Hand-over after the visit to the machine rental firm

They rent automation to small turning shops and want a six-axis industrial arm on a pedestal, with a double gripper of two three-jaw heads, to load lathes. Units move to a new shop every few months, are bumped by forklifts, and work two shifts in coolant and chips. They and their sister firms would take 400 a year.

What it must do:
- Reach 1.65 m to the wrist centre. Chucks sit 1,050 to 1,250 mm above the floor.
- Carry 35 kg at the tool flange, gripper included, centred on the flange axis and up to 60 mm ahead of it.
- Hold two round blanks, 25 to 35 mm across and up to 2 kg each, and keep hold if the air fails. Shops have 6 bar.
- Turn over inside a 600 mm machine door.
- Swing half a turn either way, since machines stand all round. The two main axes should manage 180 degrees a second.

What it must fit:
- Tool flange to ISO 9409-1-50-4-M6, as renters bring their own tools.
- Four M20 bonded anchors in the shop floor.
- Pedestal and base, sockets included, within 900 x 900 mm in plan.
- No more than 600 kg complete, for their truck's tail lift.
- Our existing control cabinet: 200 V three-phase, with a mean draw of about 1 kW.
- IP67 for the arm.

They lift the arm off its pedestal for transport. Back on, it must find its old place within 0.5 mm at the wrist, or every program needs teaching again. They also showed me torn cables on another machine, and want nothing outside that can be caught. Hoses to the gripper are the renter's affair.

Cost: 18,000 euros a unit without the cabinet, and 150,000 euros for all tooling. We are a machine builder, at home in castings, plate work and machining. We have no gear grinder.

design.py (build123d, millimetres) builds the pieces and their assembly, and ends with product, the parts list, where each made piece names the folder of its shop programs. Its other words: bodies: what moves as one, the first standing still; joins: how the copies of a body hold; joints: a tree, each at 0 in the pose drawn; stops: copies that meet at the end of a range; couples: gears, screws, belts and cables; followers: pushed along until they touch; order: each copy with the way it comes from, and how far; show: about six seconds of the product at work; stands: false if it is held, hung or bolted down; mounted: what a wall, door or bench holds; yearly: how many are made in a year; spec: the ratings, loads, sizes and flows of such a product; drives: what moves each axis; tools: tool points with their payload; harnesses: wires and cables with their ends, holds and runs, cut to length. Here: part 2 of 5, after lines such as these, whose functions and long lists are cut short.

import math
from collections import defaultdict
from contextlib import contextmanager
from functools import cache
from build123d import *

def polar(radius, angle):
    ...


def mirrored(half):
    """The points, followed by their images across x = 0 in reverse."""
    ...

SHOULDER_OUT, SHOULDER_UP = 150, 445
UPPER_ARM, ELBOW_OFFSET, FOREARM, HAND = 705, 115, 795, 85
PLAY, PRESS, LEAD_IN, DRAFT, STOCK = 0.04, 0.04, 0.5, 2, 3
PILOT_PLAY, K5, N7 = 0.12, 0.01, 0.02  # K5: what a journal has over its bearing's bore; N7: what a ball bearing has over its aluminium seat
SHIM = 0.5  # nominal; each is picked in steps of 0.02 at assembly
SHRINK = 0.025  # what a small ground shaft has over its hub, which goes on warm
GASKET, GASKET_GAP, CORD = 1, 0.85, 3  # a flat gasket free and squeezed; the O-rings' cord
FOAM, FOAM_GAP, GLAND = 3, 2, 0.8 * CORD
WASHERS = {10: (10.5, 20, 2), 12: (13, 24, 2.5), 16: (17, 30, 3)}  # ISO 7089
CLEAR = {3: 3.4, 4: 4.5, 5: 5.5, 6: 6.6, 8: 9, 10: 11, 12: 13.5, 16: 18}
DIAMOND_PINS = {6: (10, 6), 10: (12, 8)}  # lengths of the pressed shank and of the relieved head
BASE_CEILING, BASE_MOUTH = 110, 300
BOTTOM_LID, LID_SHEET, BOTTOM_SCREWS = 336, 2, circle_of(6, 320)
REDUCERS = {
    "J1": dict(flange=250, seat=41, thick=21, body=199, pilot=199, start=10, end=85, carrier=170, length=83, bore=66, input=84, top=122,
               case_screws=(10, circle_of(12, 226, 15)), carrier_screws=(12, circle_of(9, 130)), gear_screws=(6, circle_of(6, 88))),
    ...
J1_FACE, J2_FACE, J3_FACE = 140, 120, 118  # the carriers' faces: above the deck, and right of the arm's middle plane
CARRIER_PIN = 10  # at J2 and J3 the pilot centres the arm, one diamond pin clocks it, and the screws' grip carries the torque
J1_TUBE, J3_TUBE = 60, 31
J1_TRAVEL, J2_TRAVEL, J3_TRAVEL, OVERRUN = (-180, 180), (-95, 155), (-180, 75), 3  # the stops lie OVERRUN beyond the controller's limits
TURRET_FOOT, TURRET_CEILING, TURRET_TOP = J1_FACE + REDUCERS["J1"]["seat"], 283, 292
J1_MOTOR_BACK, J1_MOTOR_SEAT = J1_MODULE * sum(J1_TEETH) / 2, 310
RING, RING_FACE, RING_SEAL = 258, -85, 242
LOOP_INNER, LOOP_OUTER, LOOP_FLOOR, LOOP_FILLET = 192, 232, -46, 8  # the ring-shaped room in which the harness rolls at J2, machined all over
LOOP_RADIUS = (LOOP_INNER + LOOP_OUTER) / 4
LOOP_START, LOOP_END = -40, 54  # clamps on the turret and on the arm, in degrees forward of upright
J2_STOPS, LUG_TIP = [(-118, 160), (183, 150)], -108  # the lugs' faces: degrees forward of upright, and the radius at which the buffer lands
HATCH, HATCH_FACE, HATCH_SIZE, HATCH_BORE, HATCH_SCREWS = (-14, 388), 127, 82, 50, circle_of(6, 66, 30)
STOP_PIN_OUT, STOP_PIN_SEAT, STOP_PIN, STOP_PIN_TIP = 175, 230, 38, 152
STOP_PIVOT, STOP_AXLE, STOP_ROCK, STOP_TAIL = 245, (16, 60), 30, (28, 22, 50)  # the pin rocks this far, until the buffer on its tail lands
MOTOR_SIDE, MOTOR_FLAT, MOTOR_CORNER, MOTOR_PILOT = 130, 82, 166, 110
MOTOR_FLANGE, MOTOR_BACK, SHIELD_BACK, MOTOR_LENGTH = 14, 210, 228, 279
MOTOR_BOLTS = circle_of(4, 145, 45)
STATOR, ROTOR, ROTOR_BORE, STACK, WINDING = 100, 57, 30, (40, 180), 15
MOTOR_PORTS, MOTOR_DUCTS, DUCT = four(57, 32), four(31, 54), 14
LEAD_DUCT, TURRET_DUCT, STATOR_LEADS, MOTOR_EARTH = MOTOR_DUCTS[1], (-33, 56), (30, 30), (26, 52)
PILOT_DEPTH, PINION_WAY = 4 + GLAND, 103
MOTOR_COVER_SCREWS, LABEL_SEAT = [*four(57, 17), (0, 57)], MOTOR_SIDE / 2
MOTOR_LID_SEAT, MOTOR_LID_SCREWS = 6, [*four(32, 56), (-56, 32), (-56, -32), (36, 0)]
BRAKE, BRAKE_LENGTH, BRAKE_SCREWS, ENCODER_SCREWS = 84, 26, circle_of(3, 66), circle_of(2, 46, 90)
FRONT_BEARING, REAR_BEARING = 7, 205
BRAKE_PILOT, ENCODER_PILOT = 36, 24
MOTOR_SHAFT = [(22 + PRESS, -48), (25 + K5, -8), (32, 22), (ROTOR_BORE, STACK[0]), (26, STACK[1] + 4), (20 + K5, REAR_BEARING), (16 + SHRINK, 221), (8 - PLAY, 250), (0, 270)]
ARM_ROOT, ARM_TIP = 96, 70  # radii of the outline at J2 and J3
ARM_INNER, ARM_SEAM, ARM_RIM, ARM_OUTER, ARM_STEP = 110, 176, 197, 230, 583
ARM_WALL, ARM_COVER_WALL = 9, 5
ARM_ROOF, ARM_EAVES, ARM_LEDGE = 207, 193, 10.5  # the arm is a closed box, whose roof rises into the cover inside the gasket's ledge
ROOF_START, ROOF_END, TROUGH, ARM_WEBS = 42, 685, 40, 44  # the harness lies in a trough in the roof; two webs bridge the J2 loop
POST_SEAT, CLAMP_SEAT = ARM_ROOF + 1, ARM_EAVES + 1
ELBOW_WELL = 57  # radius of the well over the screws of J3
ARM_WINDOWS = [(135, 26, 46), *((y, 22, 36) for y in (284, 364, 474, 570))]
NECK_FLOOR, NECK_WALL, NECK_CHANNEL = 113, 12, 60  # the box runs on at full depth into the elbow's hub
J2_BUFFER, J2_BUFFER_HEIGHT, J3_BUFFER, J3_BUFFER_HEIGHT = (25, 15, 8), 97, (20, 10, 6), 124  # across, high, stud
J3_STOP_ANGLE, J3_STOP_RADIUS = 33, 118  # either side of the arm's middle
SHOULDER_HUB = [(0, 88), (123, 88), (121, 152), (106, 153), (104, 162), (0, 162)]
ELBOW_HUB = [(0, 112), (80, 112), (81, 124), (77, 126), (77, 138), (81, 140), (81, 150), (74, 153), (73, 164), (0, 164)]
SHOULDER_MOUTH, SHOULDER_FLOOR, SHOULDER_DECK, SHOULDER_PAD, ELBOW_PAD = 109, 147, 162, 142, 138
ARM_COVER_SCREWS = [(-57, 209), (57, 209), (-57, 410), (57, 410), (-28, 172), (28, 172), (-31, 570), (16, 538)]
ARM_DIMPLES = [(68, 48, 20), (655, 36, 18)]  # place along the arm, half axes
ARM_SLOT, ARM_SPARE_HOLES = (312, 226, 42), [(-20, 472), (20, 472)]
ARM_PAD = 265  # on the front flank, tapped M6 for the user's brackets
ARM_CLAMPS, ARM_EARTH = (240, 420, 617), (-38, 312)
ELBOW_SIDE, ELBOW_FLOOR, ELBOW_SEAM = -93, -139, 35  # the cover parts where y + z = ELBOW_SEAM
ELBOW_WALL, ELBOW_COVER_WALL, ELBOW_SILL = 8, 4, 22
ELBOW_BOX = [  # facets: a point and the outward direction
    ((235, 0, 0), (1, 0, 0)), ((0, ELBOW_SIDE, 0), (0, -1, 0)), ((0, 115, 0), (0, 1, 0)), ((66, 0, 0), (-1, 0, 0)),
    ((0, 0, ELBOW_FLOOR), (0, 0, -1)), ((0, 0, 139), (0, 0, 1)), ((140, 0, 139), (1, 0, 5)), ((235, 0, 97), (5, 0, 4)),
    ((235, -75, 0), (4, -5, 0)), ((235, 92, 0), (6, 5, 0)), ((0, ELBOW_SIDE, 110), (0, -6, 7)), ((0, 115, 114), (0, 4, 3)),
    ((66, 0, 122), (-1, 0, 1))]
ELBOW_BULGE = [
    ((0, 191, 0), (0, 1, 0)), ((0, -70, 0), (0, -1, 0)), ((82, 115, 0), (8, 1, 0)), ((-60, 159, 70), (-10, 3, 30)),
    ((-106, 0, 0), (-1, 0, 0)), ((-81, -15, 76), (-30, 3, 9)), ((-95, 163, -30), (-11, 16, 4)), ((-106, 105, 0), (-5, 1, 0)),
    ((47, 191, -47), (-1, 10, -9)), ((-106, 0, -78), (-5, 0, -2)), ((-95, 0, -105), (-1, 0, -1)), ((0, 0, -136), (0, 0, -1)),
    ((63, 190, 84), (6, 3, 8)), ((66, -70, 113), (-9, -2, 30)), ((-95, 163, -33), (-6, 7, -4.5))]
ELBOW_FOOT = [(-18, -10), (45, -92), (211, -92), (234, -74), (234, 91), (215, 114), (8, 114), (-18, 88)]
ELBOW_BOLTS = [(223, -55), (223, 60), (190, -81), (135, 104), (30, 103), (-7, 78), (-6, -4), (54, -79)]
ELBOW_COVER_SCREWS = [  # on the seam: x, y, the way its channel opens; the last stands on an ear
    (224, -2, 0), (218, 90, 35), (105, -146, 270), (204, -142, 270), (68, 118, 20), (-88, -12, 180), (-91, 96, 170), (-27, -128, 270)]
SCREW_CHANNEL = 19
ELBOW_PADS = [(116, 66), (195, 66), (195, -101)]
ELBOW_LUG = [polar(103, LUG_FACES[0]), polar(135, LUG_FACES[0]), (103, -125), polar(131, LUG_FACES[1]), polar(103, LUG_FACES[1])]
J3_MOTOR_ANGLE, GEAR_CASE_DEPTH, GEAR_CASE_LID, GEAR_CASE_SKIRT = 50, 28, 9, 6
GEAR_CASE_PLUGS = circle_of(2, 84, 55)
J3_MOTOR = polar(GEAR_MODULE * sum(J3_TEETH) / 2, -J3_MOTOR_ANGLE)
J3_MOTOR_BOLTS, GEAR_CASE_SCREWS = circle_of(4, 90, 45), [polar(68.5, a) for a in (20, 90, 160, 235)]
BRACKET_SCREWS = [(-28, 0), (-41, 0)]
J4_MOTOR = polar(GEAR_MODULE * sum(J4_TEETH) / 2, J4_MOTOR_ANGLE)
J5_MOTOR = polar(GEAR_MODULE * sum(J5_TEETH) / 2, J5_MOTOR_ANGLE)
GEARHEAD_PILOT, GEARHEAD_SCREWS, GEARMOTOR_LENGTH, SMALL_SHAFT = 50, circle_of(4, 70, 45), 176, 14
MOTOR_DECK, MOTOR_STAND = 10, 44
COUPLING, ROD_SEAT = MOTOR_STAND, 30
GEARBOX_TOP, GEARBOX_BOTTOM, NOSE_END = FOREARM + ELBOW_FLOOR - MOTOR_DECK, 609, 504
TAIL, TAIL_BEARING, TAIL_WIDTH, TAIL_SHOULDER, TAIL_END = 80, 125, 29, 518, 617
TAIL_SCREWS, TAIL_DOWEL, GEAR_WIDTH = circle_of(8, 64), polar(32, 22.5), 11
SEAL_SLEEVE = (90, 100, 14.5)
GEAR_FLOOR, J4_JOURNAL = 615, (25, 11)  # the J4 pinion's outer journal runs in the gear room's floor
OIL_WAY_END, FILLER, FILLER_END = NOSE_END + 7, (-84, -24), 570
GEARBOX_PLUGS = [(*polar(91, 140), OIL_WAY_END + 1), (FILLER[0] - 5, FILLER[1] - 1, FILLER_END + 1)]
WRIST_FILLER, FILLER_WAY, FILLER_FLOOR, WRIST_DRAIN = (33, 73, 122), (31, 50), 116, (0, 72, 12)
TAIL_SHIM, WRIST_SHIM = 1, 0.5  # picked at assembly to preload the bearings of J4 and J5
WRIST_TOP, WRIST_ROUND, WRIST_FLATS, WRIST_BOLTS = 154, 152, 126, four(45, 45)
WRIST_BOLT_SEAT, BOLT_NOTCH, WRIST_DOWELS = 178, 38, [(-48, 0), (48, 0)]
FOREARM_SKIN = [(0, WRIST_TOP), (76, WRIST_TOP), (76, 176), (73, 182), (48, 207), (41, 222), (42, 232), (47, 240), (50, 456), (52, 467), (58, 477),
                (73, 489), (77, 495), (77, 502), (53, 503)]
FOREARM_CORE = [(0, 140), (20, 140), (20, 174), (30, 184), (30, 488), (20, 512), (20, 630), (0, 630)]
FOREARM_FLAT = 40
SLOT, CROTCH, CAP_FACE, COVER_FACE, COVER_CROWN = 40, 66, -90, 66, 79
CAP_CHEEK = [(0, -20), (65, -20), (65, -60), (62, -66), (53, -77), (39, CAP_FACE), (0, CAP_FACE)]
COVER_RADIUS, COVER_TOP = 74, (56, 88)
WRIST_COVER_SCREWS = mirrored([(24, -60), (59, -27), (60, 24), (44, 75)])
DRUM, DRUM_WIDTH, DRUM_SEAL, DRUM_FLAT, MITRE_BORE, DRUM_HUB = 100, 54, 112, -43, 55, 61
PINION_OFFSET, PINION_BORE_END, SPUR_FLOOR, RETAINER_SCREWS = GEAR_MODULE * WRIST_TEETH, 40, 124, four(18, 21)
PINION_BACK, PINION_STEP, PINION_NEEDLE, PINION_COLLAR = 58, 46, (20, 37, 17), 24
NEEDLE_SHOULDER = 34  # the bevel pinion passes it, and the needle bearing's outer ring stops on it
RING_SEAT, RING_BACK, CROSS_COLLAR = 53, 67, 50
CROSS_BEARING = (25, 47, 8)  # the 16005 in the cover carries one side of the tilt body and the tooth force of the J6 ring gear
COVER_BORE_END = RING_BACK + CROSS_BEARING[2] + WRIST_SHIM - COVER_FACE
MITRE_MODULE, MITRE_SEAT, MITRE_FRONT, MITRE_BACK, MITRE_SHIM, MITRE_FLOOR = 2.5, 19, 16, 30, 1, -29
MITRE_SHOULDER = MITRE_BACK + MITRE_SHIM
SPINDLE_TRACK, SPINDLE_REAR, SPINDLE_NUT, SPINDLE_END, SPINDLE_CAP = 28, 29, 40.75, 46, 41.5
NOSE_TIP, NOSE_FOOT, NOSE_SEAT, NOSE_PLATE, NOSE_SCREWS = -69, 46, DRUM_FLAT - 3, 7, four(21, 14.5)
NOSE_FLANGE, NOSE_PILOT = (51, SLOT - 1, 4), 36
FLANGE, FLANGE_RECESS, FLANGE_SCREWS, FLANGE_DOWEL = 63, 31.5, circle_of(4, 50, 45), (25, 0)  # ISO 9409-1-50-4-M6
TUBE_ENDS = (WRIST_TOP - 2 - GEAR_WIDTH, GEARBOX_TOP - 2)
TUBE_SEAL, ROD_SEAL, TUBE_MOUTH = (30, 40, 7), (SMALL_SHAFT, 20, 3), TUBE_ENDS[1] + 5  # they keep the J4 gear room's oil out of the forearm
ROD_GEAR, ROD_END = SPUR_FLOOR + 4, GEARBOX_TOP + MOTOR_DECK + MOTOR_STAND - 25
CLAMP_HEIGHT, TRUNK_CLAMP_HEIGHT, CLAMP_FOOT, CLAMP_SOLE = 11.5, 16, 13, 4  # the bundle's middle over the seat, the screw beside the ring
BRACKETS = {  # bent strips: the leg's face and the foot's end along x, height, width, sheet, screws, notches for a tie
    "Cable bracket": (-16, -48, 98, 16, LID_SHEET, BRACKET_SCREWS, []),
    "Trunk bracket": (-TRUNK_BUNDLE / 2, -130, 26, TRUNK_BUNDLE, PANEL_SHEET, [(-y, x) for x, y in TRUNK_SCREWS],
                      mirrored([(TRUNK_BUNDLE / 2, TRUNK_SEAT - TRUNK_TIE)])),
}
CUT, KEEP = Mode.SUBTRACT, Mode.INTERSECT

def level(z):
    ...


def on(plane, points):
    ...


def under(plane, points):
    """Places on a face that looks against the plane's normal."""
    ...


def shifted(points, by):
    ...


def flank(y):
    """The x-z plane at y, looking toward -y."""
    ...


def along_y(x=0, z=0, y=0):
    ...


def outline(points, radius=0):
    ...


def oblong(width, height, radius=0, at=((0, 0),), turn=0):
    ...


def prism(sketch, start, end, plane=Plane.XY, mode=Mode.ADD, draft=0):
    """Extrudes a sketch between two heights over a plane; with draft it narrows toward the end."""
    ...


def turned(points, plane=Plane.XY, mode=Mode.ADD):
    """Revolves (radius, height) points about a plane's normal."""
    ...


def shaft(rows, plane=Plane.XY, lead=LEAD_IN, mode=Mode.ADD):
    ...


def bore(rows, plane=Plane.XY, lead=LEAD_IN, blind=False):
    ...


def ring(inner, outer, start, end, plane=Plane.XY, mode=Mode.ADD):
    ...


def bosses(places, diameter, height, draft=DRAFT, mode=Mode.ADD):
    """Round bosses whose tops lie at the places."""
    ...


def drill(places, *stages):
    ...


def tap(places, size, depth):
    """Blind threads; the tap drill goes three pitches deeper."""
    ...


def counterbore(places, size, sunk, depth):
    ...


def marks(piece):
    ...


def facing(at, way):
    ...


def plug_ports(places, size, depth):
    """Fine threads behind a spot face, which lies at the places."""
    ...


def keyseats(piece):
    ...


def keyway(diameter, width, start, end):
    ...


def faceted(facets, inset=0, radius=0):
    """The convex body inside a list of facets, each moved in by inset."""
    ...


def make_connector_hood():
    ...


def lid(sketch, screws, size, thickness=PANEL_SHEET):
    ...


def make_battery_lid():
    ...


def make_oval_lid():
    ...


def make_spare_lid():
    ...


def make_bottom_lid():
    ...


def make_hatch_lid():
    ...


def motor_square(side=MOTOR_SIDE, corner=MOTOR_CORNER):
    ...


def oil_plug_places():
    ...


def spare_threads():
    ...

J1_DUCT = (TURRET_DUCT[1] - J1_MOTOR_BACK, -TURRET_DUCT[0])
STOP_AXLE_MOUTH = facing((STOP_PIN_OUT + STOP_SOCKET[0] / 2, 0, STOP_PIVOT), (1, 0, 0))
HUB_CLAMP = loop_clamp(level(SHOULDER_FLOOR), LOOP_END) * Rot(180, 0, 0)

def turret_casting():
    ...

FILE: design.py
def make_turret():
    shoulder, motor = along_y(SHOULDER_OUT, SHOULDER_UP), Plane((-J1_MOTOR_BACK, 0, 0))
    j1, j2 = REDUCERS["J1"], REDUCERS["J2"]
    seat = j2["seat"] - J2_FACE
    with BuildPart() as turret:
        add(turret_casting())
        bore([(j1["body"], TURRET_FOOT), (0, 207)], blind=True)
        bore([(72, TURRET_CEILING), (0, TURRET_TOP - 2)], blind=True)
        tap(under(level(TURRET_FOOT), j1["case_screws"][1]), 10, 21)
        bore([(MOTOR_PILOT, J1_MOTOR_SEAT), (PINION_WAY, J1_MOTOR_SEAT - PILOT_DEPTH), (0, TURRET_CEILING)], motor, blind=True)
        tap(on(motor.offset(J1_MOTOR_SEAT), MOTOR_BOLTS), 8, 13)
        bore([(RING_SEAL, RING_FACE), (LOOP_OUTER, RING_FACE + 4), (j2["flange"], LOOP_FLOOR), (0, seat)], shoulder, 0)
        bore([(j2["pilot"], seat), (0, 0)], shoulder, blind=True)
        tap(under(shoulder.offset(seat), j2["case_screws"][1]), 8, 12)
        bore([(MOTOR_PILOT, 0), (0, -PILOT_DEPTH)], shoulder, blind=True)
        tap(on(shoulder, MOTOR_BOLTS), 8, 13)
        tap(on(along_y(*HATCH, HATCH_FACE), HATCH_SCREWS), 5, 11)
        drill(on(level(J1_MOTOR_SEAT), [J1_DUCT]) + on(shoulder, [TURRET_DUCT]), (DUCT - 1.5, 8))
        drill([STOP_AXLE_MOUTH], STOP_AXLE)
        plug_ports(oil_plug_places(), 12, 46)
        tap(spare_threads(), 6, 9)
        marks("J1 turret")
        marks("J2 turret")
    return turret.part


def make_stop_pin():
    """It hangs on a cross pin. The base's nose rocks it aside, so that J1 stops just past half a turn either way."""
    tail, start, end = STOP_TAIL
    with BuildPart() as pin:
        shaft([(STOP_PIN, STOP_PIN_TIP - STOP_PIVOT), (tail, start), (0, end)], lead=1.5)
        ring(0, STOP_AXLE[0] + 0.1, -STOP_PIN, STOP_PIN, Plane.YZ, CUT)
    return pin.part


# ================================================================ large motors
def motor_section(inset=0):
    side, flat = MOTOR_SIDE / 2 - inset, MOTOR_FLAT / 2 - inset
    quarter = [(side, flat), (flat + 1, flat + 1), (flat, side)]
    with BuildSketch() as sketch:
        add(outline(mirrored([(x, -y) for x, y in reversed(quarter)] + quarter)))
        fillet([v for v in sketch.vertices() if max(abs(v.X), abs(v.Y)) > side - 1], 2.5)
        fillet([v for v in sketch.vertices() if max(abs(v.X), abs(v.Y)) < flat + 2], 5.5)
    return sketch.sketch


def make_motor_flange():
    with BuildPart() as flange:
        prism(motor_square(), 0, MOTOR_FLANGE)
        shaft([(MOTOR_PILOT - PILOT_PLAY, -4), (0, 2)])
        shaft([(STATOR - 0.2, 2), (0, 22)])
        bore([(52 - N7, 22), (40, FRONT_BEARING), (0, -4)])
        drill(on(level(MOTOR_FLANGE), MOTOR_BOLTS), (CLEAR[8], MOTOR_FLANGE))
        drill(on(level(MOTOR_FLANGE), [TURRET_DUCT]), (DUCT - 1.5, MOTOR_FLANGE))
        counterbore(under(Plane.XY, MOTOR_PORTS), 5, 6, MOTOR_FLANGE)
    return flange.part


def housing_section():
    with BuildSketch() as section:
        add(motor_section())
        Circle(STATOR / 2 - 1, mode=CUT)
        with Locations(*MOTOR_DUCTS):
            Circle(DUCT / 2, mode=CUT)
    return section.sketch


def make_motor_housing():
    with BuildPart() as housing:
        prism(housing_section(), MOTOR_FLANGE, MOTOR_BACK)
        bore([(STATOR, MOTOR_BACK), (0, STACK[0])], blind=True)  # the stator stops on its shoulder
        bore([(STATOR, MOTOR_FLANGE), (0, MOTOR_FLANGE + 9)], blind=True)
        tap(on(level(MOTOR_BACK), MOTOR_PORTS) + under(level(MOTOR_FLANGE), MOTOR_PORTS), 5, 15)
    return housing.part


def make_end_shield():
    back = level(SHIELD_BACK)
    with BuildPart() as shield:
        prism(motor_section(), MOTOR_BACK, SHIELD_BACK)
        shaft([(STATOR - 0.2, REAR_BEARING), (0, SHIELD_BACK - 2)])
        bore([(47, REAR_BEARING), (BRAKE_PILOT, REAR_BEARING + 16), (0, SHIELD_BACK)])
        counterbore(on(back, MOTOR_PORTS), 5, 6, SHIELD_BACK - MOTOR_BACK)
        drill(on(back, [LEAD_DUCT]), (DUCT - 1, SHIELD_BACK - MOTOR_BACK))
        drill(on(back, [STATOR_LEADS]), (11, SHIELD_BACK - REAR_BEARING))
        tap(on(back, [*MOTOR_COVER_SCREWS, *BRAKE_SCREWS, MOTOR_EARTH]), 4, 11)
    return shield.part


MOTOR_COVER_BEVEL = Plane((MOTOR_SIDE / 2, 0, 32), z_dir=(1, 0, 1))


@cache
def motor_cover_casting():
    height = MOTOR_LENGTH - SHIELD_BACK
    with BuildPart() as room:
        prism(motor_section(4), 0, height - MOTOR_LID_SEAT, draft=1.2)
        split(bisect_by=MOTOR_COVER_BEVEL.offset(-4), keep=Keep.BOTTOM)
        bosses(under(Plane.XY, MOTOR_COVER_SCREWS), 12, height, 1.2, CUT)
    with BuildPart() as cover:
        prism(motor_section(), 0, height, draft=1.2)
        split(bisect_by=MOTOR_COVER_BEVEL, keep=Keep.BOTTOM)
        prism(oblong(6, 50, at=[(1.5 - MOTOR_SIDE / 2, 0)]), 0, 41, draft=1.2)  # pad of the rating plate, led down to the joint
        add(room.part, mode=CUT)
    return cover.part


def label_seat():
    return oblong(40, 26, 10, [(0, 20)])


def motor_window():
    """The plugs are reached through it."""
    return oblong(72, 90, 12, [(-10, 0)])


def motor_cover_seats():
    """Each cover screw with the height of its head's seat; those in the bevel lie deeper."""
    return [(x, y, 31 if x > 50 else 41) for x, y in MOTOR_COVER_SCREWS]


def make_motor_cover():
    height = MOTOR_LENGTH - SHIELD_BACK
    with BuildPart() as cover:
        add(motor_cover_casting())
        for x, y, seat in motor_cover_seats():
            counterbore([Pos(x, y, height)], 4, height - seat, height)
        prism(label_seat(), -LABEL_SEAT, -MOTOR_SIDE, Plane.YZ, CUT)
        prism(motor_window(), height - MOTOR_LID_SEAT, height, mode=CUT)
        drill(on(level(height), MOTOR_LID_SCREWS), (4, MOTOR_LID_SEAT))
    return cover.part


def make_motor_lid():
    with BuildSketch() as plan:
        add(motor_section(1.2))
        split(bisect_by=Plane.YZ.offset(45), keep=Keep.BOTTOM)
    return lid(plan.sketch, MOTOR_LID_SCREWS, 4, LID_SHEET)


def make_motor_shaft():
    with BuildPart() as spindle:
        shaft(MOTOR_SHAFT)
        keyseats("Motor shaft")
    return spindle.part


# ================================================================ upper arm
def arm_half_width(y):
    return ARM_ROOT + (ARM_TIP - ARM_ROOT) * y / UPPER_ARM


def arm_outline(root, tip, start=0, end=UPPER_ARM):
    """Two round ends and the tangents between them."""
    slope = math.degrees(math.asin((root - tip) / (end - start)))
    (x0, y0), (x1, y1) = polar(root, slope), polar(tip, slope)
    with BuildSketch() as sketch:
        with BuildLine():
            ThreePointArc((-x0, start + y0), (0, start - root), (x0, start + y0))
            Line((x0, start + y0), (x1, end + y1))
            ThreePointArc((x1, end + y1), (0, end + tip), (-x1, end + y1))
            Line((-x1, end + y1), (-x0, start + y0))
        make_face()
    return sketch.sketch


def arm_layers(*rows, mode=Mode.ADD):
    """A ruled loft through (height, radius at J2, radius at J3) rows."""
    loft([level(z) * arm_outline(root, tip) for z, root, tip in rows], ruled=True, mode=mode)


def arm_beam(wall=0):
    belly = [(ARM_INNER + wall, 44, 12), (ARM_INNER + 7 + wall, 16, 5), (ARM_INNER + 22 + wall / 2, 1.5, 1.5), (ARM_SEAM - 2 * wall, 0, 0)]
    roof = [(z, ARM_LEDGE + inset, ARM_LEDGE + inset) for z, inset in ((ARM_SEAM - wall / 2, 0), (ARM_EAVES + 4 - wall / 2, 0.4), (ARM_ROOF - wall, 6))]
    with BuildPart() as beam:
        for rows in [belly + roof] if wall else [belly, roof]:
            arm_layers(*((z, ARM_ROOT - inset - wall, ARM_TIP - tip_inset - wall) for z, inset, tip_inset in rows))
        prism(outline([(ARM_STEP - wall - 8, 100), (ARM_STEP - wall, 148 + wall), (800, 148 + wall), (800, 100)]), -100, 100, Plane.YZ, CUT)
        hips = [(-100, ARM_EAVES), (ROOF_START - 14, ARM_EAVES), (ROOF_START + 10, ARM_ROOF + 2), (ROOF_END - 32, ARM_ROOF + 2), (ROOF_END - 12, ARM_EAVES),
                (ROOF_END, ARM_SEAM), (800, ARM_SEAM), (800, ARM_OUTER), (-100, ARM_OUTER)]
        prism(outline(shifted(hips, (0, -wall))), -100, 100, Plane.YZ, CUT)
        prism(oblong(TROUGH + 1.5 * wall, UPPER_ARM, 12, [(0, UPPER_ARM / 2 + 104 - wall)]), ARM_ROOF - wall, ARM_EAVES - wall, mode=CUT, draft=20)
    return beam.part


def j2_buffer_seats():
    seats = []
    for side, limit, (lug, radius) in zip((-1, 1), J2_TRAVEL, J2_STOPS):
        landing = Rot(0, 0, limit + side * OVERRUN - lug) * facing((0, radius, J2_BUFFER_HEIGHT), (side, 0, 0))
        seats.append(landing * Pos(0, 0, -J2_BUFFER[1]))
    return seats


def j3_buffer_seats():
    return [Pos(0, UPPER_ARM) * Rot(0, 0, side * J3_STOP_ANGLE) * facing((-side * J3_BUFFER[1], -J3_STOP_RADIUS, J3_BUFFER_HEIGHT), (side, 0, 0))
            for side in (-1, 1)]


def arm_pad():
    return oblong(10, 56, 2, [(arm_half_width(ARM_PAD) - 1, ARM_PAD)])


def arm_pad_threads():
    return [facing((arm_half_width(ARM_PAD) + 4, ARM_PAD, z), (1, 0, 0)) for z in (146, 157, 168)]


def neck_outline():
    """A notch in each flank takes a buffer, and the elbow's lug at the end of its travel."""
    flank_of_notch = Pos(0, UPPER_ARM) * Rot(0, 0, J3_STOP_ANGLE)
    outer, inner = (tuple((flank_of_notch * Pos(-J3_BUFFER[1], -radius)).position)[:2] for radius in (138, 99))
    return outline(mirrored([(outer[0], ARM_STEP - 8), outer, inner, (62, UPPER_ARM - 70), (62, UPPER_ARM - 40)]))


def arm_clamp_screws():
    return [(0, y - CLAMP_FOOT) for y in ARM_CLAMPS]


def along_loop(start, end, width):
    """A slot on the J2 loop's middle line, between two angles forward of upright."""
    with BuildSketch() as slot:
        with BuildLine() as middle:
            CenterArc((0, 0), LOOP_RADIUS, 90 - end, end - start)
        SlotArc(middle.edge(), width)
    return slot.sketch


def loop_window():
    """The harness leaves the J2 loop here, between the webs."""
    return along_loop(-8, 12, 17)


def hub_clamp_seat():
    return along_loop(LOOP_END - 4, LOOP_END + 12, 19.8)


@cache
def arm_room():
    with BuildPart() as room:
        add(arm_beam(ARM_WALL))
        prism(oblong(NECK_CHANNEL, 84, 12, [(0, ARM_STEP + 8)]), ARM_SEAM, NECK_FLOOR + NECK_WALL, draft=DRAFT)
        turned([(0, 100), (140, 100), (140, 118), (128, 128), (127, SHOULDER_DECK - 6), (120, SHOULDER_DECK), (95, SHOULDER_DECK), (91, SHOULDER_DECK + 4),
                (90, ARM_ROOF), (0, ARM_ROOF)], mode=CUT)
        prism(outline([(-100, 100), (110, 100), (110, SHOULDER_DECK - 6), (104, SHOULDER_DECK), (70, SHOULDER_DECK), (70, ARM_ROOF), (-100, ARM_ROOF)]),
              -100, 100, Plane.YZ, CUT)
        prism(oblong(ARM_WALL, 130, ARM_WALL, mirrored([(ARM_WEBS, 120)])), ARM_INNER, ARM_ROOF, mode=CUT)
        prism(oblong(20, 18, 5, [(arm_half_width(ARM_PAD) - 6, ARM_PAD)]), ARM_INNER, ARM_SEAM, mode=CUT)  # behind the pad's threads
        ring(0, 136, 100, ARM_ROOF, Plane((0, UPPER_ARM, 0)), CUT)
        bosses(under(level(POST_SEAT - 29), ARM_COVER_SCREWS), 18, 26, mode=CUT)
        bosses(under(level(CLAMP_SEAT - 22), arm_clamp_screws()) + under(level(POST_SEAT - 18), [ARM_EARTH]), 14, 16, mode=CUT)
        for y, width, length in ARM_WINDOWS:
            prism(oblong(width, length, width, [(0, y)]), ARM_EAVES - ARM_WALL - 1, ARM_EAVES)
    return room.part


@cache
def upper_arm_casting():
    elbow = Plane((0, UPPER_ARM, 0))
    with BuildPart() as arm:
        add(arm_beam())
        turned(SHOULDER_HUB)
        bosses([HUB_CLAMP * Pos(CLAMP_FOOT, 0, -21) * Rot(180, 0, 0)], 18, 19)
        turned(ELBOW_HUB, elbow)
        prism(oblong(52, 84, 18, [(0, 451)]), ARM_INNER + 1, ARM_INNER - 3, draft=20)
        prism(outline(mirrored([(0, 205), (24, 205), (40, 223), (24, 241), (0, 241)])), ARM_INNER + 1, ARM_INNER - 3, draft=20)
        for seat in j2_buffer_seats():
            way = seat.z_axis.direction
            block = oblong(32, 34, 3, [tuple(seat.position - way * 16)[:2]], math.degrees(math.atan2(way.Y, way.X)))
            prism(block, ARM_INNER + 8, J2_BUFFER_HEIGHT - 12)
        prism(neck_outline(), NECK_FLOOR, 150)
        prism(arm_pad(), ARM_SEAM, 138, draft=DRAFT)
        bosses(on(level(POST_SEAT), ARM_COVER_SCREWS), 18, POST_SEAT - ARM_EAVES)
        bosses(on(level(POST_SEAT), [ARM_EARTH]), 14, POST_SEAT - ARM_EAVES)
        prism(oblong(20, 32, 3, [(0, y - 8) for y in ARM_CLAMPS]), ARM_EAVES, CLAMP_SEAT, draft=DRAFT)
        add(arm_room(), mode=CUT)
        turned([(0, SHOULDER_PAD), (76, SHOULDER_PAD), (77, SHOULDER_PAD + 2), (78, ARM_ROOF), (0, ARM_ROOF)], mode=CUT)
        turned([(0, ELBOW_PAD), (ELBOW_WELL - 1, ELBOW_PAD), (ELBOW_WELL, ARM_ROOF), (0, ARM_ROOF)], elbow, CUT)
        outer, inner, floor, seat = LOOP_OUTER / 2 - 2, LOOP_INNER / 2 + 2, SHOULDER_FLOOR - 5, REDUCERS["J2"]["carrier"] / 2 - STOCK
        turned([(0, 80), (outer, 80), (outer - 1, floor), (inner + 1, floor), (inner, SHOULDER_MOUTH), (seat, SHOULDER_MOUTH), (seat - 1, J2_FACE - 5),
                (0, J2_FACE - 5)], mode=CUT)
        prism(loop_window(), floor - 1, SHOULDER_DECK + 4, mode=CUT)
    return arm.part


def make_upper_arm():
    elbow, j2, j3 = Plane((0, UPPER_ARM, 0)), REDUCERS["J2"], REDUCERS["J3"]
    with BuildPart() as arm:
        add(upper_arm_casting())
        bore([(j2["carrier"], SHOULDER_MOUTH), (0, J2_FACE)], blind=True)
        revolve(Plane.XZ * oblong((LOOP_OUTER - LOOP_INNER) / 2, 80, LOOP_FILLET, [(LOOP_RADIUS, SHOULDER_FLOOR - 40)]), Axis.Z, mode=CUT)
        prism(hub_clamp_seat(), SHOULDER_MOUTH, SHOULDER_FLOOR, mode=CUT)
        bore([(j3["carrier"], ELBOW_HUB[0][1]), (44, J3_FACE), (0, ELBOW_PAD)], elbow, blind=True)
        for hub, reducer, face, pad in ((Plane.XY, j2, J2_FACE, SHOULDER_PAD), (elbow, j3, J3_FACE, ELBOW_PAD)):
            size, screws = reducer["carrier_screws"]
            drill(on(hub.offset(pad), screws), (WASHERS[size][1] + 2, 1), (CLEAR[size], pad - face))
            drill(under(hub.offset(face), [reducer["pin"]]), (CARRIER_PIN, DIAMOND_PINS[CARRIER_PIN][0]))
        for seats, (_, _, stud) in ((j2_buffer_seats(), J2_BUFFER), (j3_buffer_seats(), J3_BUFFER)):
            tap(seats, stud, 1.5 * stud + 1)
        tap(arm_pad_threads(), 6, 9)
        marks("J2 arm")
        marks("J3 arm")
        tap(on(level(POST_SEAT), ARM_COVER_SCREWS), 8, 20)
        tap(on(level(POST_SEAT), [ARM_EARTH]), 5, 11)
        tap([*on(level(CLAMP_SEAT), arm_clamp_screws()), HUB_CLAMP * Pos(CLAMP_FOOT, 0)], 6, 14)
    return arm.part

def arm_cover_body(wall=0):
    def section(y):
        half = arm_half_width(y) - 1 - wall
        with BuildSketch(Plane.XZ.offset(-y)) as sketch:
            with BuildLine():
                Polyline((half, ARM_RIM - wall), (half - 1, ARM_SEAM + 4), (1 - half, ARM_SEAM + 4), (-half, ARM_RIM - wall))
                for side in (1, -1):
                    ThreePointArc((side * half, ARM_RIM - wall), (side * (half - 8), ARM_OUTER - 14 - wall), (side * (half - 24), ARM_OUTER - wall))
                Line((half - 24, ARM_OUTER - wall), (24 - half, ARM_OUTER - wall))
            make_face()
        return sketch.sketch

    with BuildPart() as body:
        arm_layers((ARM_SEAM, ARM_ROOT - wall, ARM_TIP - wall), (ARM_RIM + 1 - wall, ARM_ROOT - 0.6 - wall, ARM_TIP - 0.6 - wall),
                   (ARM_RIM + 4 - wall, ARM_ROOT - 5 - wall, ARM_TIP - 5 - wall))
        loft([section(22 + wall), section(UPPER_ARM - 28 - wall)])
        arm_layers((ARM_RIM - 6, 66 - wall, 39 - wall), (ARM_OUTER - wall, 60 - wall, 33 - wall))
        split(bisect_by=Plane((0, 38, ARM_OUTER - wall), z_dir=(0, -1, 6)), keep=Keep.BOTTOM)
        split(bisect_by=Plane((0, 630, ARM_OUTER - wall), z_dir=(0, 1, 10)), keep=Keep.BOTTOM)
        middle, length, width = ARM_SLOT
        prism(oblong(width + 2 * wall, length + 2 * wall, width, [(0, middle)]), ARM_OUTER + 1 - wall, ARM_OUTER - 8 - wall, mode=CUT, draft=25)
        for y, across, along in ARM_DIMPLES:
            with BuildSketch(level(ARM_OUTER + 1 - wall)) as mouth, Locations((0, y)):
                Ellipse(across + wall, along + wall)
            with BuildSketch(level(ARM_OUTER - 9 - wall)) as floor, Locations((0, y)):
                Ellipse(across - 6 + wall, along - 6 + wall)
            loft([mouth.sketch, floor.sketch], mode=CUT)
    return body.part


@cache
def arm_cover_casting():
    with BuildPart() as cover:
        add(arm_cover_body())
        bosses(on(level(ARM_OUTER + 4), ARM_COVER_SCREWS), 25, 26)
        prism(arm_pad(), ARM_SEAM, ARM_RIM - 2, draft=DRAFT)
        add(arm_cover_body(ARM_COVER_WALL), mode=CUT)
        bosses(under(level(POST_SEAT), ARM_COVER_SCREWS), 18, ARM_OUTER - POST_SEAT - 4)
    return cover.part


def make_arm_cover():
    with BuildPart() as cover:
        add(arm_cover_casting())
        split(bisect_by=level(ARM_SEAM + FOAM_GAP), keep=Keep.TOP)  # the bosses seat on the arm's roof, and leave the rim this gap for its foam seal
        counterbore(on(level(ARM_OUTER + 4), ARM_COVER_SCREWS), 8, 8, ARM_OUTER + 4 - ARM_SEAM)
        drill(on(level(ARM_OUTER), ARM_SPARE_HOLES), (8, ARM_COVER_WALL))
    return cover.part


# ================================================================ elbow
SEAM = Plane((0, ELBOW_SEAM, 0), (1, 0, 0), (0, 1, 1))
WRIST_MOTORS = [J4_MOTOR, J5_MOTOR, (0, 0)]


@cache
def elbow_body(wall=0):
    with BuildPart() as body:
        add(faceted(ELBOW_BOX, wall, 0 if wall else 5))
        add(faceted(ELBOW_BULGE, wall, 0 if wall else 4))
        if wall:
            prism(oblong(40, 185 - 2 * wall, at=[(74, 22.5)]), -128 + wall, 108 - wall)
    return body.part


def elbow_ear():
    x, y, _ = ELBOW_COVER_SCREWS[-1]
    return oblong(16, 22, 8, [(x, y + 3)])


@cache
def elbow_casting():
    with BuildPart() as room:
        add(elbow_body(ELBOW_WALL))
        split(bisect_by=level(ELBOW_FLOOR + ELBOW_SILL), keep=Keep.TOP)
        ring(0, REDUCERS["J3"]["flange"], ELBOW_SIDE, -62, along_y(), CUT)
        for x, y, way in ELBOW_COVER_SCREWS:
            prism(oblong(38, 17, 9, shifted([polar(10.5, way)], (x, y)), way), -20, 5, SEAM, CUT)
        prism(oblong(66, 66, 6, shifted(WRIST_MOTORS, (ELBOW_OFFSET, 0))), ELBOW_FLOOR - 1, ELBOW_FLOOR + ELBOW_SILL + 1)
        prism(oblong(66, 66, 6, [(ELBOW_OFFSET + 63, 20)]), ELBOW_FLOOR - 1, ELBOW_FLOOR + ELBOW_SILL + 1)
        prism(oblong(62, 84, 12, [(44, 46)]), ELBOW_FLOOR - 1, ELBOW_FLOOR + ELBOW_SILL + 1)
        ring(0, REDUCERS["J3"]["body"] - 2 * STOCK, ELBOW_SIDE - 1, -50, along_y())
    with BuildPart() as housing:
        add(elbow_body())
        prism(outline(ELBOW_FOOT, 6), ELBOW_FLOOR, ELBOW_FLOOR + 30)
        ring(0, REDUCERS["J3"]["flange"], ELBOW_SIDE, -60, along_y())
        prism(oblong(24, 26, 3, [(-100, 0)]), 0, 82, Plane.XZ)
        prism(oblong(34, 30, 10, [(-72, 66)], 25), 20, 84, Plane.XZ)
        bosses(on(flank(-90), [(-77, 67)]), 18, 7)
        prism(elbow_ear(), -18, 0, SEAM)
        prism(oblong(30, 24, 4, [(48, 104)]), 58, 88, Plane.XZ)
        prism(oblong(34, 34, 4, [(-30, -116)]), -100, -128, Plane.XZ, draft=DRAFT)
        bosses(on(flank(ELBOW_SIDE - 3), ELBOW_PADS), 27, 5, 10)
        bosses(under(flank(118), [(200, -101), (122, -101)]), 26, 5, 10)
        prism(outline(ELBOW_LUG, 4), 68, 135, Plane.XZ)
        prism(outline([(52, -104), (57, -114), (91, -114), (91, -83), (81, -76)], 3), 136, 112, Plane.XZ, CUT, DRAFT)
        split(bisect_by=SEAM, keep=Keep.BOTTOM)
        add(room.part, mode=CUT)
    return housing.part


def make_elbow_housing():
    reducer = REDUCERS["J3"]
    with BuildPart() as housing:
        add(elbow_casting())
        bore([(reducer["body"], ELBOW_SIDE), (0, -61)], along_y(), blind=True)
        tap(under(along_y(y=ELBOW_SIDE), reducer["case_screws"][1]), 6, 16)
        tap(under(level(ELBOW_FLOOR), ELBOW_BOLTS), 8, 16)
        tap(on(SEAM, ELBOW_COVER_SCREWS), 5, 10)
        marks("J3 elbow")
    return housing.part


@cache
def elbow_cover_casting():
    """Built on its seam."""
    onto_seam = SEAM.location.inverse()
    with BuildPart() as room:
        add(onto_seam * elbow_body(ELBOW_COVER_WALL))
        for x, y, way in ELBOW_COVER_SCREWS:
            prism(oblong(62, SCREW_CHANNEL + 2 * ELBOW_COVER_WALL, 14, shifted([polar(20, way)], (x, y)), way), -1, 200, mode=CUT)
    with BuildPart() as cover:
        add(onto_seam * elbow_body())
        split(bisect_by=Plane.XY, keep=Keep.TOP)
        prism(elbow_ear(), 0, 8)
        add(room.part, mode=CUT)
        for x, y, way in ELBOW_COVER_SCREWS:
            prism(oblong(54, SCREW_CHANNEL, 10, shifted([polar(20, way)], (x, y)), way), 8, 200, mode=CUT)
    return cover.part


def make_elbow_cover():
    with BuildPart() as cover:
        add(elbow_cover_casting())
        drill(on(level(8), ELBOW_COVER_SCREWS), (CLEAR[5], 8))
    return cover.part


GEARBOX_OUTLINE, GEARBOX_BOLTS = shifted(ELBOW_FOOT, (-ELBOW_OFFSET, 0)), shifted(ELBOW_BOLTS, (-ELBOW_OFFSET, 0))
GEARBOX_DOWELS, DECK_BRACKET = [(108, 0), (-122, 38)], (-40, 60)


@cache
def gearbox_casting():
    with BuildPart() as box:
        prism(outline(GEARBOX_OUTLINE, 10), GEARBOX_TOP, GEARBOX_BOTTOM, draft=8)
        chamfer(box.edges().group_by(Axis.Z)[0], 3)
        turned([(0, NOSE_END), (76, NOSE_END), (77, NOSE_END + 3), (81, 598), (84, 606), (86, GEARBOX_BOTTOM + 3), (0, GEARBOX_BOTTOM + 3)])
        prism(oblong(50, 36, 18, [polar(86, 140)], 140), GEARBOX_BOTTOM + 2, OIL_WAY_END, draft=1.2)  # oil way
        prism(oblong(38, 46, 8, [FILLER], 16), GEARBOX_BOTTOM + 4, FILLER_END, draft=DRAFT)
        bosses(under(level(GEAR_FLOOR - 16), [J4_MOTOR]), 52, 14, 8)  # under the pinion's bearing
        for x, y in GEARBOX_BOLTS:
            way = math.degrees(math.atan2(y, x))
            loft([level(z) * oblong(40 + wide, wide, wide, shifted([polar(20, way)], (x, y)), way)
                  for z, wide in ((GEARBOX_TOP - 12, 21), (568, 29))], mode=CUT)
        turned([(0, GEARBOX_TOP), (78, GEARBOX_TOP), (77, GEAR_FLOOR), (60, GEAR_FLOOR), (57, 586), (56, 547), (59, NOSE_END), (0, NOSE_END)], mode=CUT)
        for at, across in ((J4_MOTOR, 46), (J5_MOTOR, 54), ((-72, 50), 70), (FILLER, 32)):
            bosses(under(level(GEAR_FLOOR), [at]), across, 32, mode=CUT)
    return box.part


def make_j4_gearbox():
    with BuildPart() as box:
        add(gearbox_casting())
        bore([(TAIL_BEARING - PRESS, NOSE_END), (0, TAIL_SHOULDER + TAIL_WIDTH)], blind=True)
        bore([(TAIL_BEARING - PRESS, GEAR_FLOOR), (0, TAIL_END - TAIL_SHIM - TAIL_WIDTH)], blind=True)
        counterbore(under(level(GEARBOX_TOP - 12), GEARBOX_BOLTS), 8, 1, 12)
        drill(on(level(GEARBOX_TOP), GEARBOX_DOWELS), (6, 10))
        bore([(42 - N7, GEAR_FLOOR), (37, GEAR_FLOOR - 9), (0, GEAR_FLOOR - 10)], Plane((*J4_MOTOR, 0)), blind=True)
        for x, y, z in GEARBOX_PLUGS:
            plug_ports(under(level(z), [(x, y)]), 12, GEAR_FLOOR - z)
        marks("J4 gearbox")
    return box.part


def make_motor_deck():
    with BuildPart() as deck:
        prism(outline(GEARBOX_OUTLINE, 8), 0, MOTOR_DECK)
        for x, y in WRIST_MOTORS:
            bore([(GEARHEAD_PILOT, MOTOR_DECK), (0, 0)], Plane((x, y, 0)), blind=True)
            drill(on(level(MOTOR_DECK), shifted(GEARHEAD_SCREWS, (x, y))), (5, MOTOR_DECK))
        drill(on(level(MOTOR_DECK), GEARBOX_BOLTS), (CLEAR[8], MOTOR_DECK))
        drill(on(level(MOTOR_DECK), GEARBOX_DOWELS), (6, MOTOR_DECK))
        drill(on(level(MOTOR_DECK), shifted(BRACKET_SCREWS, DECK_BRACKET)), (5, MOTOR_DECK))
    return deck.part


def make_motor_stand():
    with BuildPart() as stand:
        prism(motor_square(60, 81), 0, MOTOR_STAND)
        shaft([(GEARHEAD_PILOT - 2 * PLAY, -4), (0, 2)])
        bore([(GEARHEAD_PILOT, MOTOR_STAND), (36, MOTOR_STAND - 4), (0, -4)], blind=True)
        drill(on(level(MOTOR_STAND), GEARHEAD_SCREWS), (CLEAR[5], MOTOR_STAND))
    return stand.part


def corners_on(sketch, radius):
    """Where other edges run into a circle about the origin."""
    return [v for v in sketch.vertices() if abs(math.hypot(v.X, v.Y) - radius) < 0.01 and abs(v.Y) > 1]


def gear_case_relief():
    """The skirt passes the elbow's wall here."""
    return oblong(64, 26, 7, [(8, -98)], -17)


def make_j3_gear_case():
    motor, top = Plane((*J3_MOTOR, 0)), level(GEAR_CASE_DEPTH)
    with BuildPart() as case:
        with BuildSketch(level(-GEAR_CASE_SKIRT)):
            Circle(REDUCERS["J3"]["body"] / 2 + 3.5)
            add(Pos(*J3_MOTOR) * motor_square(80, 104))
            for way in (1, -1):
                offset(amount=6.5 * way)
        extrude(amount=GEAR_CASE_DEPTH + GEAR_CASE_SKIRT)
        bore([(REDUCERS["J3"]["body"] - 2 * PLAY, -GEAR_CASE_SKIRT), (0, 0)], blind=True)  # centres it on the reducer
        prism(gear_case_relief(), -GEAR_CASE_SKIRT, 0, mode=CUT)
        ring(0, 108, 0, GEAR_CASE_DEPTH - GEAR_CASE_LID, mode=CUT)
        bore([(70, GEAR_CASE_DEPTH), (42, GEAR_CASE_DEPTH - 3.5), (0, -1)], motor, blind=True)
        bore([(J3_TUBE, GEAR_CASE_DEPTH), (0, 10)], blind=True)
        drill(on(top, BRACKET_SCREWS), (5, GEAR_CASE_LID))
        tap(on(top, shifted(J3_MOTOR_BOLTS, J3_MOTOR)), 5, 12)
        drill(on(top, GEAR_CASE_SCREWS), (CLEAR[5], GEAR_CASE_DEPTH))
        drill(on(top, GEAR_CASE_PLUGS), (10, GEAR_CASE_LID))
    return case.part


def bent_strip(face, foot, height, width, sheet, screws, notches):
    with BuildPart() as bracket:
        for inset, mode in ((0, Mode.ADD), (sheet, CUT)):
            with BuildSketch() as side:
                add(outline([(foot, inset), (face - inset, inset), (face - inset, height), (foot, height)]))
                fillet(side.vertices().sort_by_distance((0, 0, 0))[0], 2 * sheet - inset)
            prism(side.sketch, -width / 2, width / 2, Plane.XZ, mode)
        drill(on(level(sheet), screws) + on(Plane.YZ.offset(face), notches), (CLEAR[5], sheet))
    return bracket.part


def make_cable_bracket():
    return bent_strip(*BRACKETS["Cable bracket"])


def make_trunk_bracket():
    return bent_strip(*BRACKETS["Trunk bracket"])


def make_j3_cable_tube():
    length = REDUCERS["J3"]["end"] + GEAR_CASE_DEPTH
    with BuildPart() as tube:
        shaft([(J3_TUBE - 1, 0), (J3_TUBE + 2 * PRESS, length - GEAR_CASE_LID), (0, length)])
        bore([(J3_TUBE - 6, 0), (0, length)], lead=1)
    return tube.part


# ================================================================ forearm and wrist
def forearm_tail(stock=0):
    return [(SEAL_SLEEVE[0] + 2 * PRESS + 2 * stock, FOREARM_SKIN[-1][1] - 2), (TAIL + PRESS + 2 * stock, TAIL_SHOULDER + stock), (0, TAIL_END + stock)]


@cache
def forearm_casting():
    with BuildPart() as forearm:
        turned([*FOREARM_SKIN, (0, FOREARM_SKIN[-1][1])])
        for turn in (0, 180):
            across, flat = Plane.YZ.rotated((0, 0, turn)), Plane.XZ.rotated((0, 0, turn))
            prism(oblong(80, 200, at=[(0, 322)]), 70, FOREARM_FLAT, flat, CUT)
            bosses(under(flat.offset(FOREARM_FLAT), [(0, 422)]), 60, 12, 10, CUT)
            with BuildSketch(mode=Mode.PRIVATE) as recess:
                add(oblong(46, 216, 23, [(0, 338)]))
                add(oblong(2, 220, at=[(0, 338)]), mode=CUT)
            prism(recess.sketch, FOREARM_FLAT + 1, FOREARM_FLAT - 2, flat, CUT, 15)
            prism(oblong(200, 60, at=[(0, WRIST_TOP + 25)]), WRIST_FLATS / 2, 90, across, CUT)
            with Locations(Rot(0, 0, turn)):
                ConvexPolyhedron([(x, side * y, z) for side in (1, -1) for x, y, z in ((62, 25, 180), (30, 33, 180), (45, 14, 238), (30, 22, 238), (50, 24, 205))])
        bosses([facing((27, 64, 190), (0, 1, 0))], 17, 28)
        shaft(forearm_tail())
        turned(FOREARM_CORE, mode=CUT)
    return forearm.part


def bolt_notches():
    return oblong(44, 40, 4.5, mirrored([(BOLT_NOTCH + 18, WRIST_BOLT_SEAT + 20)]))


def make_forearm():
    with BuildPart() as forearm:
        add(forearm_casting())
        bore([(47, TAIL_END), (0, TAIL_END - 15)], blind=True)
        bore([(47, WRIST_TOP), (0, WRIST_TOP + 12)], blind=True)
        tap(on(level(TAIL_END), TAIL_SCREWS), 6, 15)
        drill(on(level(TAIL_END), [TAIL_DOWEL]), (6, 10))
        for side in (1, -1):
            prism(bolt_notches(), side * BOLT_NOTCH, side * WRIST_ROUND, Plane.YZ, CUT)
        drill(on(level(WRIST_BOLT_SEAT), WRIST_BOLTS), (CLEAR[8], WRIST_BOLT_SEAT - WRIST_TOP))
        drill(under(level(WRIST_TOP), WRIST_DOWELS), (6, 10))
        marks("J4 forearm")
    return forearm.part


def make_seal_sleeve():
    """The hard track of the J4 seal."""
    inner, outer, width = SEAL_SLEEVE
    with BuildPart() as track:
        shaft([(outer, 0), (0, width)])
        bore([(inner, 0), (0, width)])
    return track.part


def wrist_cover_outline(inset=0):
    x, y = polar(COVER_RADIUS - inset, 12)
    with BuildSketch() as sketch:
        with BuildLine():
            ThreePointArc((-x, y), (0, inset - COVER_RADIUS), (x, y))
            FilletPolyline((x, y), (COVER_TOP[0] - inset, COVER_TOP[1] - inset), (inset - COVER_TOP[0], COVER_TOP[1] - inset), (-x, y), radius=10)
        make_face()
    return sketch.sketch


def spur_room(inset=0):
    return oblong(52 - 2 * inset, 2 * PINION_OFFSET + 52 - 2 * inset, 26)


@cache
def wrist_casting():
    with BuildPart() as wrist:
        turned([(0, 10), (66, 10), (72, 40), (WRIST_ROUND / 2 - 1, 134), (WRIST_ROUND / 2, 138), (WRIST_ROUND / 2, WRIST_TOP), (0, WRIST_TOP)])
        prism(oblong(WRIST_FLATS, 200), 0, WRIST_TOP, mode=KEEP)
        for turn in (0, 180):
            prism(outline([(35, 0), (35, 104), (66, 130), (90, 130), (90, 0)], 12), -34, 34, Plane.XZ.rotated((0, 0, turn)), CUT)
        turned(CAP_CHEEK, along_y())
        turned([(0, SLOT / 2), (COVER_RADIUS - 6, SLOT / 2), (COVER_RADIUS - 1, 30), (COVER_RADIUS - 1, 50), (0, 50)], along_y())
        prism(wrist_cover_outline(), -44, -COVER_FACE, Plane.XZ)
        prism(oblong(200, 200, at=[(0, COVER_TOP[1] + 3 - 100)]), -COVER_FACE, -100, Plane.XZ, CUT)
        ConvexPolyhedron(mirrored([(9, -66, 40), (4, -86, 42), (8, -66, 130), (2, -76, 130)]))
        ConvexPolyhedron(mirrored([(8, -60, -40), (4, -87, -41), (7, -60, -66), (4, -68, -65)]))
        prism(oblong(40, 20, 6, [(0, 104)]), -66, -79, Plane.XZ, draft=5)
        prism(oblong(40, 12, 3, [(0, 71)]), 108, WRIST_TOP)  # ribs from the pad and the filler up to the flange
        prism(oblong(20, 12, 4, [(WRIST_FILLER[0], 66)]), WRIST_FILLER[2], WRIST_TOP)
        bosses([facing(WRIST_FILLER, (0, 1, 0)) * Pos(0, 0, 1)], 22, 16)
        prism(oblong(200, 200, at=[(0, CROTCH - 100)]), -SLOT / 2 - 0.5, SLOT / 2 + 0.5, Plane.XZ, CUT)
        turned([(0, COVER_FACE), (53, COVER_FACE), (53, -28), (50, -30), (48, -68), (42, -69), (23, -69), (21, CAP_FACE), (0, CAP_FACE)], along_y(), CUT)
        prism(spur_room(STOCK), SPUR_FLOOR + STOCK, WRIST_TOP, mode=CUT)
        for y, depth in ((-PINION_OFFSET, 30), (0, CROTCH + 12), (PINION_OFFSET, 30)):
            ring(0, 28 if y else 22, depth, WRIST_TOP, Plane((0, y, 0)), CUT)
    return wrist.part


def make_wrist_housing():
    with BuildPart() as wrist:
        add(wrist_casting())
        bore([(DRUM_SEAL, COVER_FACE), (0, -DRUM_WIDTH / 2)], along_y(), blind=True)
        bore([(52 - N7, -69), (0, -RING_BACK - 15 - SHIM)], along_y(), blind=True)
        bore([(65, CAP_FACE), (0, CAP_FACE + 5)], along_y(), blind=True)
        prism(spur_room(), SPUR_FLOOR, WRIST_TOP, mode=CUT)
        for y in (-PINION_OFFSET, PINION_OFFSET):
            bore([(40, SPUR_FLOOR), (PINION_NEEDLE[1], SPUR_FLOOR - 12), (NEEDLE_SHOULDER, PINION_BACK), (0, PINION_BORE_END)], Plane((0, y, 0)), blind=True)
        bore([(28, SPUR_FLOOR), (0, SPUR_FLOOR - 8)], blind=True)
        tap(on(level(SPUR_FLOOR), RETAINER_SCREWS), 4, 9)
        tap(on(level(WRIST_TOP), WRIST_BOLTS), 8, 18)
        drill(on(level(WRIST_TOP), WRIST_DOWELS), (6, 10))
        tap(under(flank(COVER_FACE), WRIST_COVER_SCREWS), 5, 14)
        ring(0, 16, FILLER_FLOOR, WRIST_TOP, Plane((*FILLER_WAY, 0)), CUT)
        plug_ports([facing(WRIST_FILLER, (0, 1, 0))], 10, 22)
        marks("J5 wrist")
    return wrist.part


def drain_way():
    return oblong(12, 40, 6, [(0, WRIST_DRAIN[1] - 14)])


def make_wrist_cover():
    """Built on its joint face."""
    with BuildPart() as cover:
        add(wrist_cover_casting())
        bore([(CROSS_BEARING[1], 2), (0, COVER_BORE_END)], blind=True)
        counterbore(on(level(12), WRIST_COVER_SCREWS), 5, 8, 12)
        prism(drain_way(), -3, 3, mode=CUT)
        plug_ports([Pos(WRIST_DRAIN)], 10, WRIST_DRAIN[2] - 3)
    return cover.part


@cache
def wrist_cover_casting():
    crown = COVER_CROWN - COVER_FACE
    with BuildPart() as cover:
        loft([level(z) * wrist_cover_outline(inset) for z, inset in ((0, 0), (4, 0.5), (7, 8), (9, 26))], ruled=True)
        turned([(0, 4), (38, 4), (36, crown - 1), (14, crown), (12, crown + 1), (0, crown + 1)])
        prism(outline(mirrored([(29, 20), (19, 85)])), 3, crown - 2, draft=10)
        bosses([Pos(WRIST_DRAIN) * Pos(0, 0, 1)], 21, 5, 10)
        bosses(under(level(4.5), WRIST_COVER_SCREWS), 22, 8, 20, CUT)
        shaft([(DRUM_SEAL - PILOT_PLAY, -3), (0, 1)])
        ring(0, 96, -3, 2, mode=CUT)
    return cover.part


def make_tilt_body():
    """Built about z, which is J5; J6 points along -y, and runs right through it in two taper roller bearings."""
    half, spindle, mouth = DRUM_WIDTH / 2, along_y(), CROSS_COLLAR - 2
    with BuildPart() as body:
        shaft([(25 + K5, -RING_BACK - 15), (30 + PRESS, -RING_BACK), (50, -RING_SEAT), (DRUM_HUB, -mouth), (DRUM, -half), (DRUM_HUB, half), (0, mouth)])
        bore([(MITRE_BORE, mouth), (0, MITRE_FLOOR)], blind=True)
        prism(oblong(DRUM, SLOT), -DRUM, DRUM_FLAT, spindle, CUT)
        ring(0, NOSE_FOOT, -DRUM, DRUM_FLAT, spindle, CUT)
        bore([(42, DRUM_FLAT), (38, -MITRE_SHOULDER), (0, 0)], spindle, 0)
        ring(0, MITRE_BORE, MITRE_FLOOR, 0, spindle, CUT)
        bore([(35, DRUM / 2), (31, SPINDLE_REAR), (0, 0)], spindle, 0)
        tap(under(spindle.offset(DRUM_FLAT), NOSE_SCREWS), 4, 7)
        keyseats("Tilt body")
        marks("J5 drum")
    return body.part


def make_nose_plate():
    """It covers the front bearing's seat, which is wider than the wrist's slot, and so goes in with the drum."""
    with BuildPart() as plate:
        with BuildSketch():
            add(oblong(*NOSE_FLANGE))
            Circle(NOSE_FOOT / 2 - PILOT_PLAY)
            Circle(NOSE_PILOT / 2, mode=CUT)
            with Locations(*NOSE_SCREWS):
                Circle(CLEAR[4] / 2, mode=CUT)
        extrude(amount=DRUM_FLAT - NOSE_SEAT)
    return plate.part


def make_tilt_nose():
    """It carries the spindle's seal."""
    with BuildPart() as nose:
        prism(oblong(*NOSE_FLANGE), DRUM_FLAT - NOSE_PLATE, NOSE_SEAT)
        ring(0, NOSE_PILOT - PILOT_PLAY, NOSE_SEAT, NOSE_SEAT + 1)
        ring(0, SLOT - 1.5, NOSE_TIP, DRUM_FLAT - NOSE_PLATE)
        bore([(35, NOSE_TIP), (SPINDLE_TRACK + 2, NOSE_TIP + 5), (0, DRUM_FLAT)], blind=True)
        drill(on(level(DRUM_FLAT), NOSE_SCREWS), (CLEAR[4], NOSE_PLATE))
    return nose.part


def make_tool_flange():
    with BuildPart() as flange:
        turned([(0, -HAND), (FLANGE / 2 - 0.5, -HAND), (FLANGE / 2, -HAND + 0.5), (FLANGE / 2, -76), (19, NOSE_TIP - 1), (0, NOSE_TIP - 1)])
        shaft([(SPINDLE_TRACK, NOSE_TIP - 2), (25 + K5, DRUM_FLAT), (MITRE_SEAT + PRESS, -MITRE_SHOULDER), (17, -MITRE_FRONT), (15, SPINDLE_REAR - 2),
               (0, SPINDLE_END)])
        keyseats("Tool flange")
        bore([(FLANGE_RECESS, -HAND), (0, -HAND + 6)], blind=True)
        drill(under(level(-HAND), [*FLANGE_SCREWS, FLANGE_DOWEL]), (6, 16))
    return flange.part


def make_cross_shaft():
    with BuildPart() as spindle:
        shaft([(MITRE_SEAT + PRESS, MITRE_FRONT), (30 + K5, MITRE_SHOULDER), (37, CROSS_COLLAR), (30 + PRESS, RING_SEAT - SHIM),
               (CROSS_BEARING[0] + K5, RING_BACK), (0, RING_BACK + CROSS_BEARING[2] - 0.5)])
        keyseats("Cross shaft")
    return spindle.part


def make_pinion_shaft():
    with BuildPart() as spindle:
        shaft([(12 + SHRINK, 34), (17 + SHRINK, PINION_STEP), (PINION_NEEDLE[0] + K5, PINION_BACK), (PINION_COLLAR, PINION_BACK + PINION_NEEDLE[2]),
               (17 + K5, SPUR_FLOOR - 12 - SHIM), (SMALL_SHAFT + SHRINK, SPUR_FLOOR + 4), (0, WRIST_TOP - 2)])
        keyseats("Pinion shaft")
    return spindle.part


def make_needle_spacer():
    """Between the outer rings of a pinion's two bearings, so that the retainer holds both."""
    return sleeve(NEEDLE_SHOULDER - 1, PINION_NEEDLE[1] - 0.2, SPUR_FLOOR - 12 - PINION_BACK - PINION_NEEDLE[2] - 0.1)


def make_bearing_retainer():
    with BuildPart() as plate:
        prism(spur_room(1), 0, 3)
        drill(on(level(3), [(0, -PINION_OFFSET), (0, PINION_OFFSET)]), (34, 3))
        drill([Pos(0, 0, 3)], (23, 3))
        with Locations(*on(level(3), RETAINER_SCREWS)):
            CounterSinkHole(CLEAR[4] / 2, 4.5, counter_sink_angle=90)
    return plate.part


def make_drive_tube():
    start, end = TUBE_ENDS
    with BuildPart() as tube:
        shaft([(24 + SHRINK, start), (25 + K5, start + GEAR_WIDTH), (28, WRIST_TOP + 12), (25 + K5, TAIL_END - 15), (24 + SHRINK, end - GEAR_WIDTH - 1),
               (0, TUBE_MOUTH)])
        bore([(16, start), (0, TUBE_MOUTH)], lead=0)
        bore([(ROD_SEAL[1], TUBE_MOUTH), (0, TUBE_MOUTH - ROD_SEAL[2])], lead=0.3, blind=True)
        keyseats("Drive tube")
    return tube.part


def make_tube_spacer():
    """Pressed on the tube; it is the hard track of the seal in the J4 gear."""
    start, end = TAIL_END - 3, TUBE_ENDS[1] - GEAR_WIDTH
    with BuildPart() as spacer:
        shaft([(TUBE_SEAL[0], start), (0, end)])
        bore([(25 - 2 * K5, start), (0, end)], lead=0.3)
    return spacer.part


def make_drive_rod():
    with BuildPart() as rod:
        shaft([(12 - 2 * K5, SPUR_FLOOR - 8), (SMALL_SHAFT + SHRINK, SPUR_FLOOR), (15, ROD_GEAR + GEAR_WIDTH), (SMALL_SHAFT - 2 * K5, ROD_END - ROD_SEAT), (0, ROD_END)])
        keyseats("Drive rod")
    return rod.part


def make_coupling():
    with BuildPart() as sleeve:
        shaft([(26, 0), (0, COUPLING)])
        bore([(SMALL_SHAFT, 0), (0, COUPLING)])
        keyway(SMALL_SHAFT, 5, 0, COUPLING)
    return sleeve.part


# ================================================================ gaskets
def gasket(cover, opening=0, thickness=GASKET):
    """Cut to the face of its cover."""
    with BuildPart() as sheet:
        extrude(cover.faces().filter_by(Plane.XY).group_by(Axis.Z)[0], thickness, dir=(0, 0, 1))
        if opening:
            ring(0, opening, 0, thickness, mode=CUT)
    return sheet.part


def make_hood_gasket():
    return gasket(make_connector_hood())


def make_hatch_gasket():
    return gasket(make_hatch_lid(), HATCH_BORE)


def make_motor_gasket():
    return gasket(make_motor_cover())


def make_motor_lid_gasket():
    return gasket(make_motor_lid())


def make_elbow_gasket():
    return gasket(make_elbow_cover())


def make_battery_gasket():
    """Closed-cell foam: soft enough for the lid's two screws to squeeze it all along."""
    return gasket(make_battery_lid(), thickness=FOAM)


def make_oval_gasket():
    return gasket(make_oval_lid())


def make_spare_gasket():
    return gasket(make_spare_lid())


def make_bottom_gasket():
    return gasket(make_bottom_lid(), BASE_MOUTH, FOAM)
